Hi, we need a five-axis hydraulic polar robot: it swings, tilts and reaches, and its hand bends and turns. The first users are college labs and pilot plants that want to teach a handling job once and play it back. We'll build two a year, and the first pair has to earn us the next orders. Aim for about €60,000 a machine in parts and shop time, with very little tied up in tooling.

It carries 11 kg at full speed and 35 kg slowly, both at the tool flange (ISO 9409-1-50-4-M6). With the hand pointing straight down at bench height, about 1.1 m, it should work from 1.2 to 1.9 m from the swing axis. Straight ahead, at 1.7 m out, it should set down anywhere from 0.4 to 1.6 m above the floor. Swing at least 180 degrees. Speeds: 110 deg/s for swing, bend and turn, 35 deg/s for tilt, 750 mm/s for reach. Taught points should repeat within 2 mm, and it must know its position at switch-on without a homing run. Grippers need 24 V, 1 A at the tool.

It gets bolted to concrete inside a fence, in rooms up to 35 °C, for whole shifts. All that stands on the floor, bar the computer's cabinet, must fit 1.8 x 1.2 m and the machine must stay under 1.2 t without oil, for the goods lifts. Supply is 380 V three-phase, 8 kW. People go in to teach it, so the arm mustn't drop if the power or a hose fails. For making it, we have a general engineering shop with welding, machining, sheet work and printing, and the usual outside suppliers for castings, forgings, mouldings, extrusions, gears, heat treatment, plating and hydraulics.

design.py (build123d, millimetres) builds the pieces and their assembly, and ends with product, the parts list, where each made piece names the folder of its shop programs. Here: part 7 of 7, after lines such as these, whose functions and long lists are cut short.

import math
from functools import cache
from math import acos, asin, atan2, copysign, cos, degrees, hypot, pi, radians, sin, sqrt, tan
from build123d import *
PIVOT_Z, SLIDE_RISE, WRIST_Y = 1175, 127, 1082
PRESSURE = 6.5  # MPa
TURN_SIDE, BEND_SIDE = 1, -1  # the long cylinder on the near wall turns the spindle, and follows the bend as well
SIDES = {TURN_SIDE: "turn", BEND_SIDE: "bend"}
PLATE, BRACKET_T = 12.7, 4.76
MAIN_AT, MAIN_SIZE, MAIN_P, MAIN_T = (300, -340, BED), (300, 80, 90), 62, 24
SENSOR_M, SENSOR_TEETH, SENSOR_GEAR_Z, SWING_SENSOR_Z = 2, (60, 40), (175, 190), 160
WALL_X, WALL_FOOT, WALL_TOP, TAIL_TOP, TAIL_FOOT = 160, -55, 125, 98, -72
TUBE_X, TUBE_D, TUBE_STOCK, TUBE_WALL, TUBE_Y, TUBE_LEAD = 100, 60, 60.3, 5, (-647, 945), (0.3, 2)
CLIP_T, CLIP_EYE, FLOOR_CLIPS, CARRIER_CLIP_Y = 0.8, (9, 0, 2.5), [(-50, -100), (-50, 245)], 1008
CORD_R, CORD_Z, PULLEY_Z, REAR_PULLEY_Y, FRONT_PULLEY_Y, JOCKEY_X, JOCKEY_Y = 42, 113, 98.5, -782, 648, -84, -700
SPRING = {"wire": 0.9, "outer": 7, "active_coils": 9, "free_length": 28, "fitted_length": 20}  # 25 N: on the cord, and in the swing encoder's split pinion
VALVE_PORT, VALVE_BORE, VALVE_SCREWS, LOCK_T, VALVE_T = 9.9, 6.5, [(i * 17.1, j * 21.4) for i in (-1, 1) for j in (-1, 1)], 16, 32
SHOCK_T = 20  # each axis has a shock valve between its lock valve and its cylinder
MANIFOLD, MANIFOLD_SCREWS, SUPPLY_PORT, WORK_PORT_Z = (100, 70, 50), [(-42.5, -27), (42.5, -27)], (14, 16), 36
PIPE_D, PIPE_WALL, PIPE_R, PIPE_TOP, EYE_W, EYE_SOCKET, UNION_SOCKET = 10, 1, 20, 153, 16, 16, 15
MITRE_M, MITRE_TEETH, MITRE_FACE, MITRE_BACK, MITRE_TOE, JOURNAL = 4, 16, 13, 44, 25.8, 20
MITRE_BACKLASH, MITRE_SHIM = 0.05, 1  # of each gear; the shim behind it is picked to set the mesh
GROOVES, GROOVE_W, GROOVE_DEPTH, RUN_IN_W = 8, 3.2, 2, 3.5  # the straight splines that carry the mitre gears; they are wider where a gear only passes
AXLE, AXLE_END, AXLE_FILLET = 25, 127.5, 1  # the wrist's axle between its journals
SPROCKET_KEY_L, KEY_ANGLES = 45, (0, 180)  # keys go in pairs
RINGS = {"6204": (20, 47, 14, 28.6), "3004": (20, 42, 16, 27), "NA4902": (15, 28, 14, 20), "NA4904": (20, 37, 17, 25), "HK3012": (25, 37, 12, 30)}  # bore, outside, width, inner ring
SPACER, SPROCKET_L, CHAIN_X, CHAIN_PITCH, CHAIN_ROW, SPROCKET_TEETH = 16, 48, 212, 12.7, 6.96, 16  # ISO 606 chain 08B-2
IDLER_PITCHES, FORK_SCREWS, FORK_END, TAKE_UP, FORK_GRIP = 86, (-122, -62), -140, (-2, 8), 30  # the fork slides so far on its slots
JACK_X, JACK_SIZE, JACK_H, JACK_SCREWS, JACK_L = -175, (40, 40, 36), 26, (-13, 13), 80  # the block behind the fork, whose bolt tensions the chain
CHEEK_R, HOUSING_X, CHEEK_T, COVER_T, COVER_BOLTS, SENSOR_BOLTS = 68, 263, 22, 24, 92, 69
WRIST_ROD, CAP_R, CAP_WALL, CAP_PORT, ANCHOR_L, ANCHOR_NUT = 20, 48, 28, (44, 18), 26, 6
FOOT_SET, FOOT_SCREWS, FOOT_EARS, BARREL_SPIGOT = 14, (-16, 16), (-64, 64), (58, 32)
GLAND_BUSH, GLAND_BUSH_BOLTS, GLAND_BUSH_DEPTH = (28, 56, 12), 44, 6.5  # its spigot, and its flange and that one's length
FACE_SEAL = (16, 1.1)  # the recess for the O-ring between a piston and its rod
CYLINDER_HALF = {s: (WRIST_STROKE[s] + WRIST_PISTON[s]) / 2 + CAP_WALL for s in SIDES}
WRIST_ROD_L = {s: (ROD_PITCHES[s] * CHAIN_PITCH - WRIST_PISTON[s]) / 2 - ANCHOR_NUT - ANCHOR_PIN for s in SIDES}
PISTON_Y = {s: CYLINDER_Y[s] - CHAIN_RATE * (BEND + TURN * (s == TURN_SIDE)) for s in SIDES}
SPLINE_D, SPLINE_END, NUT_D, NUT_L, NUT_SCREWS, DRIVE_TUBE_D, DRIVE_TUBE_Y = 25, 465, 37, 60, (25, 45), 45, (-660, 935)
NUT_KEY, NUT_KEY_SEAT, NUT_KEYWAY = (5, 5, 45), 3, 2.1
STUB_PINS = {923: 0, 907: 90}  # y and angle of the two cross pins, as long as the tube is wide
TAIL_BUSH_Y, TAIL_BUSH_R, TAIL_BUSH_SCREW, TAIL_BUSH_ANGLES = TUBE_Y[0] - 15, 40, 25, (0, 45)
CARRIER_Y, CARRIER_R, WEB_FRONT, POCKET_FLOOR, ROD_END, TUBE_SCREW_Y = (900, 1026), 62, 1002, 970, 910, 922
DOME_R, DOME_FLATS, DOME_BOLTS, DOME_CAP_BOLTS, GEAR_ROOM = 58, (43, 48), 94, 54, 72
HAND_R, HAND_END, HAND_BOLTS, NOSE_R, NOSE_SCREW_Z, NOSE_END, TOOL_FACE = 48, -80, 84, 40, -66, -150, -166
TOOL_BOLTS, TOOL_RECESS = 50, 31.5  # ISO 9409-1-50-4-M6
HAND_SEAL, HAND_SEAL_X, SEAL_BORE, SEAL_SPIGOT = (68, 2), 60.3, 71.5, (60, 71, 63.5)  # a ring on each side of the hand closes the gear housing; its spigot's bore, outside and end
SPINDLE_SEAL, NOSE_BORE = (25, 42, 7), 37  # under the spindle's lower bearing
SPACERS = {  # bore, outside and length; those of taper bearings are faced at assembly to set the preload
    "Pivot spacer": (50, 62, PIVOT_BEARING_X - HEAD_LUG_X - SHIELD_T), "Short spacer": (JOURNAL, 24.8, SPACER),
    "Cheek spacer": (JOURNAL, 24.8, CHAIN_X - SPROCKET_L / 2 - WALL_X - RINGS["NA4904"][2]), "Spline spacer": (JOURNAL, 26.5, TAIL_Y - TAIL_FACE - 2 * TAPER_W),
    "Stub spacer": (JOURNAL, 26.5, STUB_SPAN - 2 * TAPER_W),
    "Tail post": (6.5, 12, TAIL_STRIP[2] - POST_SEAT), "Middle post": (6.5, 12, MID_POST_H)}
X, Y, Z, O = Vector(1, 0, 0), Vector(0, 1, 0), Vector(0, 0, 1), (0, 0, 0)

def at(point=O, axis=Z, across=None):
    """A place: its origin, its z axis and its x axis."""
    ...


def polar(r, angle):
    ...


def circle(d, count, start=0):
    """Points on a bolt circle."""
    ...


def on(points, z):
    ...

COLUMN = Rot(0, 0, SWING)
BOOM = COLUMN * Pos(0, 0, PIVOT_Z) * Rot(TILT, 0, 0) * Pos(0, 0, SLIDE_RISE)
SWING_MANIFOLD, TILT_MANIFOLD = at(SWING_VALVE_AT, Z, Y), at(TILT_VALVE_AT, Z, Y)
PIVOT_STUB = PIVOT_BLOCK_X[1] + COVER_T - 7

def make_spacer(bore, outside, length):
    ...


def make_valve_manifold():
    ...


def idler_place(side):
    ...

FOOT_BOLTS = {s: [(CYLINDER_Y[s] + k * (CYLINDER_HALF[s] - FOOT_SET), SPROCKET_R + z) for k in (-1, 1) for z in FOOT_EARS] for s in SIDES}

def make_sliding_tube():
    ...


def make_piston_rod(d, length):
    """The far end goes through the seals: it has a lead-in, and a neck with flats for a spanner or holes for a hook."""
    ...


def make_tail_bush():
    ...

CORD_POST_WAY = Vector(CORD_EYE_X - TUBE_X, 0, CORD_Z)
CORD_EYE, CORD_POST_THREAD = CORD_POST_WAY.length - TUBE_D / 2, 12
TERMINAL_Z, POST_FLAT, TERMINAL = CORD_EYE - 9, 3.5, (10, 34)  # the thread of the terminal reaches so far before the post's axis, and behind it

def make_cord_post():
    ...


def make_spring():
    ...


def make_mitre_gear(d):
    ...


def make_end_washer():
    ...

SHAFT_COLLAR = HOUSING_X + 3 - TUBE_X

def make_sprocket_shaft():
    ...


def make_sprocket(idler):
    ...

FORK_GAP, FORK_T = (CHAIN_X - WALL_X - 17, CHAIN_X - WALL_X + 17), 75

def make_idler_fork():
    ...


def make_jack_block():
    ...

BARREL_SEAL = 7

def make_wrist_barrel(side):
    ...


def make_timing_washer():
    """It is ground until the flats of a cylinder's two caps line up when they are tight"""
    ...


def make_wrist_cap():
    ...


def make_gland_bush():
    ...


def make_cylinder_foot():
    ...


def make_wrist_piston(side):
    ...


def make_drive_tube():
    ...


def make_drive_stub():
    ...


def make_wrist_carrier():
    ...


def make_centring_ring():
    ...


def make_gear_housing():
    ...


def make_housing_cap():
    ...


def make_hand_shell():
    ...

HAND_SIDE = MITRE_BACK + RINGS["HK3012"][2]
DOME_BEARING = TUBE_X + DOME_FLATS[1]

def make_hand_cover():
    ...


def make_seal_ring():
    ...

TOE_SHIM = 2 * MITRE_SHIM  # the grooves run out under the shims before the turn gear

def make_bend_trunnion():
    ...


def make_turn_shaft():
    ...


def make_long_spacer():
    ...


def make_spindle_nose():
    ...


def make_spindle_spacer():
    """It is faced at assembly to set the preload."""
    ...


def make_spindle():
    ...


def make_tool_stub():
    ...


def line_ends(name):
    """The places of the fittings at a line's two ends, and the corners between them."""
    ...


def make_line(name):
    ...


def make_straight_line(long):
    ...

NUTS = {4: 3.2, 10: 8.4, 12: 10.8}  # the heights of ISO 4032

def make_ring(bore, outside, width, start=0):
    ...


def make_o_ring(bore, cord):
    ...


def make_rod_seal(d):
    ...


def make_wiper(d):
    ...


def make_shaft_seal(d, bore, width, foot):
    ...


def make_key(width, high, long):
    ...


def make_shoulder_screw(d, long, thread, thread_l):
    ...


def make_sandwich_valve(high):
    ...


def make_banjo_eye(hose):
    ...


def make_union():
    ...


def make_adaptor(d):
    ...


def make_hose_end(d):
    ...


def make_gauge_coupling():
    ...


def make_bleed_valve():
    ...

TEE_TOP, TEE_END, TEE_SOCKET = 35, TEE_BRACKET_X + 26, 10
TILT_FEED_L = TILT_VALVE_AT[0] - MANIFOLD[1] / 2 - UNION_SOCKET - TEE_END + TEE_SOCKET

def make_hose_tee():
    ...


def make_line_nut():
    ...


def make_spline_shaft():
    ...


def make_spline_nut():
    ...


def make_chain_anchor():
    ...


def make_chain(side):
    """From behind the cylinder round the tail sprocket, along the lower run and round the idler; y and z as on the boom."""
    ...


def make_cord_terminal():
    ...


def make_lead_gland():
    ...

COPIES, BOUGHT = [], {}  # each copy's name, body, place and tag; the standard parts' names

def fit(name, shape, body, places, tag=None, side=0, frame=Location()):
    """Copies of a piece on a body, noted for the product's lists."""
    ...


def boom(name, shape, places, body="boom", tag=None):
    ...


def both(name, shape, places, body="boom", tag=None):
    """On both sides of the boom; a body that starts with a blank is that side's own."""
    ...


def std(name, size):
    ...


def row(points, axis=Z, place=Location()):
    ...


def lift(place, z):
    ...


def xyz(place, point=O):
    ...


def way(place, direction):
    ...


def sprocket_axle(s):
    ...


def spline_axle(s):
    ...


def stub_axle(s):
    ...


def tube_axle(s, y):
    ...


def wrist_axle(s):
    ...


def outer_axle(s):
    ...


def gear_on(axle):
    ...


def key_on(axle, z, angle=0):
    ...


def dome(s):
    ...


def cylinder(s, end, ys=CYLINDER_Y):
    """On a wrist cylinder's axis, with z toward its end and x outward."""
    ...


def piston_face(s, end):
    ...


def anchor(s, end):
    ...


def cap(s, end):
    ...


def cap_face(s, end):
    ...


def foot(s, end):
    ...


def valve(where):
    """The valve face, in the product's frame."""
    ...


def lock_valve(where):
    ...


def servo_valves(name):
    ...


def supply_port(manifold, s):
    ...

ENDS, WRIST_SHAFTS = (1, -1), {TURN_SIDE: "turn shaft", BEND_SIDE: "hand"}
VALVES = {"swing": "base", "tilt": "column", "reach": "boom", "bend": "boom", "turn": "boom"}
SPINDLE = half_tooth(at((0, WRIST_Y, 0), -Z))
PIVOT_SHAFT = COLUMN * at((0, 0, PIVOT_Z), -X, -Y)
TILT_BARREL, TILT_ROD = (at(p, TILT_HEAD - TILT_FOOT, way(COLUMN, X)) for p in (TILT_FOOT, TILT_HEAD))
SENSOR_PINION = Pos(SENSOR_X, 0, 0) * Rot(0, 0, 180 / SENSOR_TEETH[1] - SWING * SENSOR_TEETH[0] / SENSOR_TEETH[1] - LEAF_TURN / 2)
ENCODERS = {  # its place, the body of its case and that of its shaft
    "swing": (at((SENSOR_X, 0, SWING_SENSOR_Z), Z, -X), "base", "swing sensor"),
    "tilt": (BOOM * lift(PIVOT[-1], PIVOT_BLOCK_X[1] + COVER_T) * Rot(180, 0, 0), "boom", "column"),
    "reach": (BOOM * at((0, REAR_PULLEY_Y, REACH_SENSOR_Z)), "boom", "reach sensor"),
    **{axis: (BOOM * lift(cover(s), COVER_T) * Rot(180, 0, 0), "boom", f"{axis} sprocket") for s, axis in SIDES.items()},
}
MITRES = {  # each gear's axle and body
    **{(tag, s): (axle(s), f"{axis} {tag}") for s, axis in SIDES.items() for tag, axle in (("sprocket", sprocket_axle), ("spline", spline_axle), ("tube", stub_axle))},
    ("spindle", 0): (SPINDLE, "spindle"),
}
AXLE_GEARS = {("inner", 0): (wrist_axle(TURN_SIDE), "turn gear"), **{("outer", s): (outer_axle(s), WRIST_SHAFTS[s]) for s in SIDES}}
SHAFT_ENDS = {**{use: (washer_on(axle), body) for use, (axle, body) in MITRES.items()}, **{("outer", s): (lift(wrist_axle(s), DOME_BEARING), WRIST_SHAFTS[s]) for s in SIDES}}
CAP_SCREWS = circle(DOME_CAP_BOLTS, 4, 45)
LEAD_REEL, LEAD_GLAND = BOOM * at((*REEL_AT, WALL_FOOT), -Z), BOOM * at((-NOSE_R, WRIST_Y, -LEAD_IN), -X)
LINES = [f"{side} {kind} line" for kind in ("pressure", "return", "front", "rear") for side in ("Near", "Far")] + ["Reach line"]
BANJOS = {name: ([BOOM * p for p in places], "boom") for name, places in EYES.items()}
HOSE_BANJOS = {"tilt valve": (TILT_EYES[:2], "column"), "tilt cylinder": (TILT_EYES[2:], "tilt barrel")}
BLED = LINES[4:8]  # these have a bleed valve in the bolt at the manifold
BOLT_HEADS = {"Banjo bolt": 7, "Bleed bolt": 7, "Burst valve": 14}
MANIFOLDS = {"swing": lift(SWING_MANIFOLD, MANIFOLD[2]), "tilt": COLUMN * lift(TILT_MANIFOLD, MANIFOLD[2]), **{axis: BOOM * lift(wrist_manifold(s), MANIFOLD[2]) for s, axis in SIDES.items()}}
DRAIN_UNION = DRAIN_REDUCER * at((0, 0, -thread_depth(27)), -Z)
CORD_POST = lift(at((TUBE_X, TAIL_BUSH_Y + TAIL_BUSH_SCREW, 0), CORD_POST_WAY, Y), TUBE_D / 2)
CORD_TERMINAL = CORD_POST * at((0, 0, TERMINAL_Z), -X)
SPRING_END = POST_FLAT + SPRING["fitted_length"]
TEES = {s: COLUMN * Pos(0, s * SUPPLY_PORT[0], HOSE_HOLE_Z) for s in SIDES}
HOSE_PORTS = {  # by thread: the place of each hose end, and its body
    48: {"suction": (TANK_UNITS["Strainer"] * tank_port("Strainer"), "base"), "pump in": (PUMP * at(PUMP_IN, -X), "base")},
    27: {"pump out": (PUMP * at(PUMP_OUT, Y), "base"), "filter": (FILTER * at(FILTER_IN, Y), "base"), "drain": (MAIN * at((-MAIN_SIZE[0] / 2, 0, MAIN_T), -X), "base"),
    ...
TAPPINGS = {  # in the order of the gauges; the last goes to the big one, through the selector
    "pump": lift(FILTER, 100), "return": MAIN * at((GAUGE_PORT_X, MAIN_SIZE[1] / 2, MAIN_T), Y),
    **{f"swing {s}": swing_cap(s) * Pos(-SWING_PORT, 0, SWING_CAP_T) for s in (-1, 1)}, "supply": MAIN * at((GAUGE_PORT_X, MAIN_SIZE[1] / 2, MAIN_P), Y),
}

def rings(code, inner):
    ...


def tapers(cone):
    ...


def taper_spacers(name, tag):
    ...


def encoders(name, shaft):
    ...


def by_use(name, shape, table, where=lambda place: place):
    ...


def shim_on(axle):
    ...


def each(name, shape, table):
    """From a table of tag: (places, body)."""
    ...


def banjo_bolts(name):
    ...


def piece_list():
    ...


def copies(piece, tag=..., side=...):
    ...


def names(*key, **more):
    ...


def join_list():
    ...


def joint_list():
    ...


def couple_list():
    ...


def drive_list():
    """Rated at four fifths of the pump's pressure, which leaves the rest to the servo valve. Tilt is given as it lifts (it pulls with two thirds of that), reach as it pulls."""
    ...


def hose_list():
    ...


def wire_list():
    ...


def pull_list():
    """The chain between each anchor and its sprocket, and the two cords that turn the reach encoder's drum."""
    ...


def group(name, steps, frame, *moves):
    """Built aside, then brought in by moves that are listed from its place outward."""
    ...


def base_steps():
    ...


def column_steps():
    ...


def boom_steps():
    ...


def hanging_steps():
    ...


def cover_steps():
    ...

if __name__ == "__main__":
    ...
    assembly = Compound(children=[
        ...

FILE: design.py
        *both("Sliding tube", make_sliding_tube(), lambda s: at((s * TUBE_X, TUBE_Y[0], 0), Y), "slide"),  # Sliding tube
        *both("Tail bush", make_tail_bush(), lambda s: at((s * TUBE_X, TAIL_BUSH_Y, 0), Y, CORD_POST_WAY), "slide"),  # Tail bush
        *boom(*std("Bush set screw", "ISO4026 M10x10"), [at((s * TUBE_X, TAIL_BUSH_Y + TAIL_BUSH_SCREW, 0), Y, CORD_POST_WAY) * Rot(0, 0, a) * at((TAIL_BUSH_R, 0, 0), X) for s in SIDES for a in TAIL_BUSH_ANGLES[s > 0:]], "slide"),  # Bush set screw
        *boom("Cord post", make_cord_post(), CORD_POST, "slide"),  # Cord post
        *boom(*std("Cord set screw", "ISO4026 M4x6"), lift(CORD_POST, CORD_EYE + 7), "slide"),  # Cord set screw
        *boom("Cord terminal", make_cord_terminal(), CORD_TERMINAL, "slide"),  # Cord terminal
        *boom("Preload spring", make_spring(), lift(CORD_TERMINAL, POST_FLAT), "slide", "cord"),  # Preload spring
        *boom(*std("Terminal nut", "ISO4032 M4"), [lift(CORD_TERMINAL, SPRING_END + z) for z in (0, NUTS[4])], "slide"),  # Terminal nut
        # Wrist drives
        *by_use("Mitre gear", make_mitre_gear(JOURNAL), MITRES, gear_on),  # Mitre gear
        *by_use("Axle gear", make_mitre_gear(AXLE), AXLE_GEARS, gear_on),  # Axle gear
        *by_use("Gear shim", make_ring(JOURNAL + 0.2, 28, MITRE_SHIM), MITRES, shim_on),  # Gear shim
        *by_use("Axle shim", make_ring(AXLE + 0.2, 35, MITRE_SHIM), {use: fitted for use, fitted in AXLE_GEARS.items() if use[1] != BEND_SIDE}, shim_on),  # Axle shim
        *boom("Trunnion shim", make_ring(28.2, 40, MITRE_SHIM), shim_on(outer_axle(BEND_SIDE)), "hand", "outer"),  # Trunnion shim
        *boom("Toe shim", make_ring(AXLE + 0.2, 35, TOE_SHIM), lift(wrist_axle(TURN_SIDE), MITRE_TOE - TOE_SHIM), "turn shaft"),  # Toe shim
        *by_use("End washer", make_end_washer(), SHAFT_ENDS),  # End washer
        *by_use(*std("End screw", "ISO10642 M6x16"), SHAFT_ENDS, lambda washer: lift(washer, 5)),  # End screw
        *tapers(True),  # Wrist bearing cone
        *tapers(False),  # Wrist bearing cup
        *taper_spacers("Spline spacer", "spline"),  # Spline spacer
        *taper_spacers("Stub spacer", "tube"),  # Stub spacer
        *boom("Spindle spacer", make_spindle_spacer(), SPINDLE, "spindle"),  # Spindle spacer
        *rings("6204", True),  # Bearing 6204 inner ring
        *rings("6204", False),  # Bearing 6204 outer ring
        *rings("3004", True),  # Bearing 3004 inner ring
        *rings("3004", False),  # Bearing 3004 outer ring
        *rings("NA4904", True),  # Bearing NA4904 inner ring
        *rings("NA4904", False),  # Bearing NA4904 outer ring
        *rings("NA4902", True),  # Bearing NA4902 inner ring
        *rings("NA4902", False),  # Bearing NA4902 outer ring
        *rings("HK3012", True),  # Bearing HK3012 inner ring
        *rings("HK3012", False),  # Bearing HK3012 outer ring
        *both("Sprocket shaft", make_sprocket_shaft(), sprocket_axle, " sprocket"),  # Sprocket shaft
        *both("Tail sprocket", make_sprocket(False), lambda s: lift(sprocket_axle(s), CHAIN_X - TUBE_X), " sprocket"),  # Tail sprocket
        *both("Sprocket key", make_key(6, 6, SPROCKET_KEY_L), lambda s: [key_on(sprocket_axle(s), CHAIN_X - TUBE_X, angle) for angle in KEY_ANGLES], " sprocket"),  # Sprocket key
        *both("Short spacer", make_spacer(*SPACERS["Short spacer"]), lambda s: lift(sprocket_axle(s), CHAIN_X - TUBE_X + SPROCKET_L / 2), " sprocket", "outer"),  # Short spacer
        *both("Cheek spacer", make_spacer(*SPACERS["Cheek spacer"]), lambda s: lift(sprocket_axle(s), WALL_X - TUBE_X + RINGS["NA4904"][2]), " sprocket"),  # Cheek spacer
        *both("Short spacer", make_spacer(*SPACERS["Short spacer"]), lambda s: lift(sprocket_axle(s), MITRE_BACK), " sprocket", "gear"),  # Short spacer
        *both("Short spacer", make_spacer(*SPACERS["Short spacer"]), lambda s: lift(stub_axle(s), MITRE_BACK), " tube", "stub"),  # Short spacer
        *both("Idler fork", make_idler_fork(), idler_place),  # Idler fork
        *both(*std("Fork screw", "ISO4762 M8x40"), lambda s: row([(x, 0, FORK_GRIP) for x in FORK_SCREWS], Z, idler_place(s))),  # Fork screw
        *both("Jack block", make_jack_block(), lambda s: idler_place(s) * Pos(JACK_X, 0, 0)),  # Jack block
        *both(*std("Jack screw", "ISO4762 M8x45"), lambda s: row([(JACK_X, y, JACK_SIZE[2]) for y in JACK_SCREWS], Z, idler_place(s))),  # Jack screw
        *both(*std("Jack bolt", f"ISO4017 M10x{JACK_L}"), lambda s: idler_place(s) * at((FORK_END - JACK_L, 0, JACK_H), -X, Z)),  # Jack bolt
        *both(*std("Jack nut", "ISO4032 M10"), lambda s: idler_place(s) * at((JACK_X - JACK_SIZE[0] / 2, 0, JACK_H), -X, Z)),  # Jack nut
        *both("Idler sprocket", make_sprocket(True), lambda s: lift(idler_place(s), CHAIN_X - WALL_X), " idler"),  # Idler sprocket
        *both("Idler bush", make_ring(16, 22, 32), lambda s: lift(idler_place(s), FORK_GAP[0] + 1), " idler"),  # Idler bush
        *both("Idler pin", make_shoulder_screw(16, 40, 12, 18), lambda s: lift(idler_place(s), FORK_T)),  # Idler pin
        *boom("Near chain", make_chain(1), Pos(CHAIN_X, 0, 0)),  # Near chain
        *boom("Far chain", make_chain(-1), Pos(-CHAIN_X, 0, 0)),  # Far chain
        *fit("Turn barrel", make_wrist_barrel(TURN_SIDE), "boom", BOOM * cylinder(TURN_SIDE, 1)),  # Turn barrel
        *fit("Bend barrel", make_wrist_barrel(BEND_SIDE), "boom", BOOM * cylinder(BEND_SIDE, 1)),  # Bend barrel
        *both("Wrist barrel seal", make_o_ring(53, 3), lambda s: [lift(cylinder(s, end), CYLINDER_HALF[s] - CAP_WALL - BARREL_SEAL) for end in ENDS]),  # Wrist barrel seal
        *both("Wrist cap", make_wrist_cap(), lambda s: [cap(s, end) for end in ENDS]),  # Wrist cap
        *both("Timing washer", make_timing_washer(), lambda s: [lift(cap(s, end), CAP_WALL + BARREL_SPIGOT[1]) for end in ENDS]),  # Timing washer
        *both("Wrist rod seal", make_rod_seal(WRIST_ROD), lambda s: [lift(cap(s, end), GLAND_BUSH_DEPTH + 0.1) for end in ENDS]),  # Wrist rod seal
        *both("Gland bush", make_gland_bush(), lambda s: [cap_face(s, end) for end in ENDS]),  # Gland bush
        *both("Wrist wiper", make_wiper(WRIST_ROD), lambda s: [lift(cap_face(s, end), GLAND_BUSH[2]) for end in ENDS]),  # Wrist wiper
        *both(*std("Gland bush screw", "ISO4762 M5x20"), lambda s: [p for end in ENDS for p in row(on(circle(GLAND_BUSH_BOLTS, 3, 60), GLAND_BUSH[2]), Z, cap_face(s, end))]),  # Gland bush screw
        *both("Cylinder foot", make_cylinder_foot(), lambda s: [foot(s, end) for end in ENDS]),  # Cylinder foot
        *both(*std("Cap screw", "ISO10642 M8x25"), lambda s: [foot(s, end) * at((0, y, 0), -Z) for end in ENDS for y in FOOT_SCREWS]),  # Cap screw
        *both(*std("Foot bolt", "ISO4762 M8x25"), lambda s: row([(s * (WALL_X + PLATE), y, z) for y, z in FOOT_BOLTS[s]], s * X)),  # Foot bolt
        *boom("Turn piston", make_wrist_piston(TURN_SIDE), cylinder(TURN_SIDE, 1, PISTON_Y), "turn rod"),  # Turn piston
        *boom("Bend piston", make_wrist_piston(BEND_SIDE), cylinder(BEND_SIDE, 1, PISTON_Y), "bend rod"),  # Bend piston
        *both("Wrist piston seal", make_o_ring(27, 3), lambda s: cylinder(s, 1, PISTON_Y), " rod"),  # Wrist piston seal
        *both("Piston face seal", make_o_ring(12, 1.5), lambda s: lift(piston_face(s, 1), -FACE_SEAL[1] / 2), " rod"),  # Piston face seal
        *boom(*std("Turn stud", "ROD M12x60"), lift(piston_face(TURN_SIDE, 1), 18), "turn rod"),  # Turn stud
        *boom(*std("Bend stud", "ROD M12x90"), lift(piston_face(BEND_SIDE, 1), 18), "bend rod"),  # Bend stud
        *boom("Turn rod", make_piston_rod(WRIST_ROD, WRIST_ROD_L[TURN_SIDE]), [piston_face(TURN_SIDE, end) for end in ENDS], "turn rod"),  # Turn rod
        *boom("Bend rod", make_piston_rod(WRIST_ROD, WRIST_ROD_L[BEND_SIDE]), [piston_face(BEND_SIDE, end) for end in ENDS], "bend rod"),  # Bend rod
        *both("Chain anchor", make_chain_anchor(), lambda s: [anchor(s, end) for end in ENDS], " rod"),  # Chain anchor
        *both(*std("Anchor nut", "ISO4035 M12"), lambda s: [lift(anchor(s, end), -ANCHOR_NUT) for end in ENDS], " rod"),  # Anchor nut
        *both("Ball spline shaft", make_spline_shaft(), spline_axle, " spline"),  # Ball spline shaft
        *both("Ball spline nut", make_spline_nut(), lambda s: tube_axle(s, DRIVE_TUBE_Y[0]), " tube"),  # Ball spline nut
        *both("Nut key", make_key(*NUT_KEY), lambda s: [tube_axle(s, DRIVE_TUBE_Y[0] + NUT_L / 2) * Rot(0, 0, angle) * Pos(NUT_D / 2 - NUT_KEY_SEAT, 0, 0) for angle in KEY_ANGLES], " tube"),  # Nut key
        *both("Drive tube", make_drive_tube(), lambda s: tube_axle(s, DRIVE_TUBE_Y[0]), " tube"),  # Drive tube
        *both(*std("Nut set screw", "ISO4026 M6x6"), lambda s: [tube_axle(s, DRIVE_TUBE_Y[0] + z) * at((0, k * DRIVE_TUBE_D / 2, 0), k * Y) for z in NUT_SCREWS for k in ENDS], " tube"),  # Nut set screw
        *both("Drive stub", make_drive_stub(), stub_axle, " tube"),  # Drive stub
        *both(*std("Stub pin", f"ISO2338 8x{DRIVE_TUBE_D}"), lambda s: [lift(tube_axle(s, y) * at(O, polar(1, angle)), -DRIVE_TUBE_D / 2) for y, angle in STUB_PINS.items()], " tube"),  # Stub pin
        # Wrist
        *boom("Wrist carrier", make_wrist_carrier(), Pos(), "slide"),  # Wrist carrier
        *both(*std("Tube set screw", "ISO4026 M8x16"), lambda s: [lift(at((s * TUBE_X, TUBE_SCREW_Y, 0), out), TUBE_D / 2 + 16) for out in (Z, s * X)], "slide"),  # Tube set screw
        *both("Centring ring", make_centring_ring(), lambda s: at((s * TUBE_X, CARRIER_Y[1], 0), Y), "slide"),  # Centring ring
        *both("Gear housing", make_gear_housing(), dome, "slide"),  # Gear housing
        *both(*std("Gear housing screw", "ISO4762 M6x70"), lambda s: row([(s * TUBE_X + x, POCKET_FLOOR, z) for x, z in circle(DOME_BOLTS, 4, 45)], -Y), "slide"),  # Gear housing screw
        *both("Housing cap", make_housing_cap(), lambda s: lift(wrist_axle(s), DOME_BEARING), "slide"),  # Housing cap
        *both(*std("Housing cap screw", "ISO4762 M4x12"), lambda s: row([(*p, DOME_BEARING + 5 + CLIP_T * ((s, k) == (BEND_SIDE, 1))) for k, p in enumerate(CAP_SCREWS)], Z, wrist_axle(s)), "slide"),  # Housing cap screw
        *by_use("Long spacer", make_long_spacer(), {("outer", s): (wrist_axle(s), WRIST_SHAFTS[s]) for s in SIDES}),  # Long spacer
        *boom("Hand shell", make_hand_shell(), Pos(0, WRIST_Y, 0), "hand"),  # Hand shell
        *boom("Bend trunnion", make_bend_trunnion(), wrist_axle(BEND_SIDE), "hand"),  # Bend trunnion
        *boom("Hand cover", make_hand_cover(), wrist_axle(TURN_SIDE), "hand"),  # Hand cover
        *boom("Seal ring", make_seal_ring(), wrist_axle(BEND_SIDE), "hand"),  # Seal ring
        *both("Hand seal", make_o_ring(*HAND_SEAL), lambda s: lift(wrist_axle(s), HAND_SEAL_X), "hand"),  # Hand seal
        *both(*std("Hand screw", "ISO10642 M5x20"), lambda s: row(on(circle(HAND_BOLTS, 6), HAND_SIDE), Z, wrist_axle(s)), "hand"),  # Hand screw
        *boom("Turn shaft", make_turn_shaft(), wrist_axle(TURN_SIDE), "turn shaft"),  # Turn shaft
        *boom("Spindle nose", make_spindle_nose(), Pos(0, WRIST_Y, 0), "hand"),  # Spindle nose
        *boom("Spindle seal", make_shaft_seal(*SPINDLE_SEAL, NOSE_END), Pos(0, WRIST_Y, 0), "hand"),  # Spindle seal
        *fit("Lead gland", make_lead_gland(), "hand", LEAD_GLAND),  # Lead gland
        *boom(*std("Nose screw", "ISO10642 M8x25"), [at((0, WRIST_Y + s * HAND_R, NOSE_SCREW_Z), s * Y) for s in SIDES], "hand"),  # Nose screw
        *boom("Spindle", make_spindle(), SPINDLE, "spindle"),  # Spindle
        *boom("Tool stub", make_tool_stub(), lift(SPINDLE, -TOOL_FACE), "spindle"),  # Tool stub
        *boom(*std("Tool screw", "ISO10642 M6x16"), row(on(circle(TOOL_BOLTS, 4, 45), 6 - TOOL_FACE), Z, SPINDLE), "spindle"),  # Tool screw
        # Encoders
        *encoders("Encoder", False),  # Encoder case
        *encoders("Encoder", True),  # Encoder shaft
        *encoders("Swing encoder", False),  # Swing encoder case
        *encoders("Swing encoder", True),  # Swing encoder shaft
        *encoders("Reach encoder", False),  # Reach encoder case
        *encoders("Reach encoder", True),  # Reach encoder shaft
        *encoders("Turn encoder", False),  # Turn encoder case
        *encoders("Turn encoder", True),  # Turn encoder shaft
        *each(*std("Encoder screw", "ISO4762 M4x10"), {axis: (row(on(circle(SENSOR_BOLTS, 3), 0 if axis == "swing" else -5), Z if axis == "swing" else -Z, place), body) for axis, (place, body, _) in ENCODERS.items()}),  # Encoder screw

        *each(*std("Encoder set screw", "ISO4026 M4x6"), {"swing": (SENSOR_PINION * at((0, 11, SWING_SENSOR_Z + 10.5), Y), "swing sensor"), "tilt": (PIVOT_SHAFT * at((11, 0, PIVOT_STUB - 7), X), "column"), "reach": (BOOM * at((11, REAR_PULLEY_Y, PULLEY_Z + 3), X), "reach sensor")}),  # Encoder set screw
        *each(*std("Encoder set screw", "ISO4026 M4x6"), {axis: (BOOM * sprocket_axle(s) * at((0, 11, SHAFT_COLLAR + 4), Y), f"{axis} sprocket") for s, axis in SIDES.items()}),  # Encoder set screw
        # Valves and lines
        *each("Valve manifold", make_valve_manifold(), {axis: (lift(place, -MANIFOLD[2]), VALVES[axis]) for axis, place in MANIFOLDS.items()}),  # Valve manifold
        *each(*std("Manifold screw", "ISO4762 M8x60"), {axis: (row(MANIFOLD_SCREWS, Z, place), VALVES[axis]) for axis, place in MANIFOLDS.items()}),  # Manifold screw
        *each("Shock valve", make_sandwich_valve(SHOCK_T), {axis: (valve(axis), body) for axis, body in VALVES.items()}),  # Shock valve
        *each("Lock valve", make_sandwich_valve(LOCK_T), {axis: (lock_valve(axis), body) for axis, body in VALVES.items()}),  # Lock valve
        *servo_valves("Servo valve"),  # Servo valve
        *servo_valves("Wrist servo valve"),  # Wrist servo valve
        *each(*std("Long valve screw", "ISO4762 M6x80"), {axis: (row(on(VALVE_SCREWS, LOCK_T + VALVE_T), Z, lock_valve(axis)), body) for axis, body in VALVES.items()}),  # Long valve screw
        *boom("Near pressure line", make_line("Near pressure line"), Pos()),  # Near pressure line
        *boom("Far pressure line", make_line("Far pressure line"), Pos()),  # Far pressure line
        *boom("Near return line", make_line("Near return line"), Pos()),  # Near return line
        *boom("Far return line", make_line("Far return line"), Pos()),  # Far return line
        *boom("Near front line", make_line("Near front line"), Pos()),  # Near front line
        *boom("Far front line", make_line("Far front line"), Pos()),  # Far front line
        *boom("Near rear line", make_line("Near rear line"), Pos()),  # Near rear line
        *boom("Far rear line", make_line("Far rear line"), Pos()),  # Far rear line
        *boom("Reach line", make_line("Reach line"), Pos()),  # Reach line
        *fit("Tilt feed line", make_straight_line(TILT_FEED_L), "column", [p * at((TEE_END - TEE_SOCKET, 0, 0), X) for p in TEES.values()]),  # Tilt feed line
        *fit("Line nut", make_line_nut(), "column", [p * at((TEE_END, 0, 0), X, Z) for p in TEES.values()]),  # Line nut
        *each("Banjo eye", make_banjo_eye(False), BANJOS),  # Banjo eye
        *each("Banjo hose end", make_banjo_eye(True), HOSE_BANJOS),  # Banjo hose end
        *banjo_bolts("Banjo bolt"),  # Banjo bolt
        *banjo_bolts("Bleed bolt"),  # Bleed bolt
        *banjo_bolts("Burst valve"),  # Burst valve
        *each("Bleed valve", make_bleed_valve(), {name: (lift(BANJOS[name][0][0], EYE_W + BOLT_HEADS["Bleed bolt"]), "boom") for name in BLED}),  # Bleed valve
        *each("Union", make_union(), {name: (BOOM * line_ends(name)[0][1], "boom") for name in LINES[:4]}),  # Union
        *fit("Union", make_union(), "column", [supply_port(COLUMN * TILT_MANIFOLD, s) * Rot(0, 0, 90) for s in SIDES], "tilt"),  # Union
        *fit("Union", make_union(), "base", DRAIN_UNION, "drop pipe"),  # Union
        *each("Suction adaptor", make_adaptor(48), HOSE_PORTS[48]),  # Suction adaptor
        *each("Suction hose end", make_hose_end(48), HOSE_PORTS[48]),  # Suction hose end
        *each("Large adaptor", make_adaptor(27), HOSE_PORTS[27]),  # Large adaptor
        *each("Large hose end", make_hose_end(27), HOSE_PORTS[27]),  # Large hose end
        *each("Medium adaptor", make_adaptor(18), {tag: use for tag, use in HOSE_PORTS[18].items() if "tee" not in tag}),  # Medium adaptor
        *each("Medium hose end", make_hose_end(18), HOSE_PORTS[18]),  # Medium hose end
        *each("Small adaptor", make_adaptor(14), HOSE_PORTS[14]),  # Small adaptor
        *each("Small hose end", make_hose_end(14), HOSE_PORTS[14]),  # Small hose end
        *each("Gauge coupling", make_gauge_coupling(), {tag: (place, "base") for tag, place in TAPPINGS.items()}),  # Gauge coupling
        *each("Hose tee", make_hose_tee(), {s: (place, "column") for s, place in TEES.items()}),  # Hose tee
    ])
    product = {
        "name": "Five-axis hydraulic polar robot",
        "yearly": 2,
        "pieces": piece_list(),
        "bodies": {body: [c["name"] for c in COPIES if c["body"] == body] for body in dict.fromkeys(c["body"] for c in COPIES)},
        "joins": join_list(),
        "tolerances": {"together": [["Swing flange", "Swing shaft"], ["Column head", "Column"]]},  # their dowel holes are reamed through both pieces at assembly
        "joints": joint_list(),
        "loops": [{"between": ["tilt rod", "boom"], "at": xyz(TILT_ROD), "axis": way(COLUMN, X)},
                  {"between": ["turn gear", "turn shaft"], "type": "slot", "at": xyz(BOOM * wrist_axle(TURN_SIDE), ((AXLE - GROOVE_DEPTH) / 2, 0, (MITRE_TOE + MITRE_BACK) / 2)), "axis": way(BOOM, X), "along": way(BOOM, Y)}],
        "couples": couple_list(),
        "drives": drive_list(),
        "springs": [{"copy": c["name"], **{end: [c["body"], xyz(c["place"], (0, 0, z))] for end, z in (("from", 0), ("to", SPRING["fitted_length"]))}} for c in copies("Preload spring")],
        "tools": [{"on": "Spindle-1", "at": xyz(BOOM, (0, WRIST_Y, TOOL_FACE)), "payload_kg": 11}],
        # Supply rails:
        # 380 V three-phase, 17 A, from an isolator on the wall by the mains gland to the first contactor's switch and fuses; from its contacts to the cooler's fan, and through the second contactor to the pump motor (15 A).
        # Earth from the contactor's terminal and from the terminal strip to the earth screw in the bed; the covers have it by their screws, whose seats are left bare.
        # 24 V, 6.5 A, from the power supply to the strip's three fuses, for the safety relay and its first two contacts, and to the amplifier board; through the board's fuse and the terminal strip to:
        #   five servo valves (15 mA each), from the board's amplifiers: swing by its own lead, the others by the loom up the swing shaft and the junction box. A command of 0 V, or an open one, gives no current;
        #   five encoders (0.1 A each) by the same ways, whose signals go to the computer socket;
        #   the tool (1 A), which the computer switches by the board's relay K2: by the loom, the junction box, the reel and the spindle to the two red leads. A stop leaves it as it is, and a gripper grips without current.
        # Stops: the safety relay watches two channels, and drops out if either opens or they touch each other. Each runs through a contact of both stop buttons, of the stop outside the fence (gate socket)
        #   and of the pendant's stop (pendant socket; a bridging plug when it is put away), and then by the key switch through the gate's contact (playback) or the pendant's three-position enabling switch (teach).
        #   The watchdog relay K1 and the oil switch are in the first channel as well.
        # Start: with the key at playback, only by the button outside the fence, on pins 9 and 10 of the gate socket, and with the gate shut. With the key at teach, by the pendant or the console's start switch,
        #   while the enabling switch is held; the key's fourth contact makes the computer keep the tool under 250 mm/s. Turning the key drops the relay, and nothing starts again when a stop is released.
        #   The start circuit runs through the mirror contacts of both contactors and the position switches of both dump valves, so one that has stuck bars the next start.
        # The relay's first contact feeds one contactor and one dump valve (1 A), its second the other two, its third the valve amplifiers, whose supply is reported to the computer. Either contactor stops the pump,
        #   and either dump valve empties the accumulator. Without pressure the lock valves hold all axes, and the shock valves under them brake each at 7.5 MPa.
        # Console: each meter is in series with a valve's coil, and the trimmer under it sets that valve's null. The yellow lamps show supply and stop chain, the green ones ready and run.
        #   The red lamps (teach, playback), the other four toggles (tool, record, step, hold) and the speed trimmer go to the computer socket. The computer keeps the hand above the console.
        # Oil: 6.5 MPa, up to 45 L/min, from the pump by the filter to the main manifold and the five servo valves, and back by the cooler. The pump's case drains by a hose and a drop pipe of its own.
        # The pump gives only what the valves take; the accumulator covers the peaks of swing (35 L/min) and reach (36 L/min) together. Bend takes 1.8 L/min, and turn up to twice that.
        # The small gauges read pump, return and the two swing cylinders; the big one reads the supply.
        "cables": hose_list() + wire_list() + pull_list(),
        "order": base_steps() + column_steps() + group("boom", boom_steps(), COLUMN, Z * 300) + hanging_steps() + cover_steps(),
        "show": [{"move": dict(zip(VALVES, pose)), "seconds": seconds} for pose, seconds in (
            ((-25, -34, 600, 10, -120), 1.4), ((-25, -12, 350, 90, -120), 0.9), ((85, -16, 500, 120, 0), 1.3), ((85, -38, 900, 15, 20), 1.1), ((0, 0, 0, 0, 0), 1.6))],
        "stands": False,  # anchored to the floor, inside a fence: the chains run open
        "mounted": names("Base rail"),
        "spec": {"grams": 1000000,
                 "volts": 380, "watts": 8000,
                 "flows": [{"of": "oil", "bar": 10 * PRESSURE, "in": xyz(HOSE_PORTS[27]["filter"][0], (0, 0, 60)), "out": xyz(HOSE_PORTS[18][f"main 0 {MAIN_P}"][0], (0, 0, 48)), "bore": 8}],
                 "mates": [["Spindle-1", f"PCD {TOOL_BOLTS}"]],
                 "loads": [{"on": "Spindle-1", "newtons": 350, "way": [0, 0, -1]}, *({"in": f"{piece} barrel-1", "bar": 10 * PRESSURE} for piece in ("Swing", "Reach", "Bend", "Turn"))]},
    }
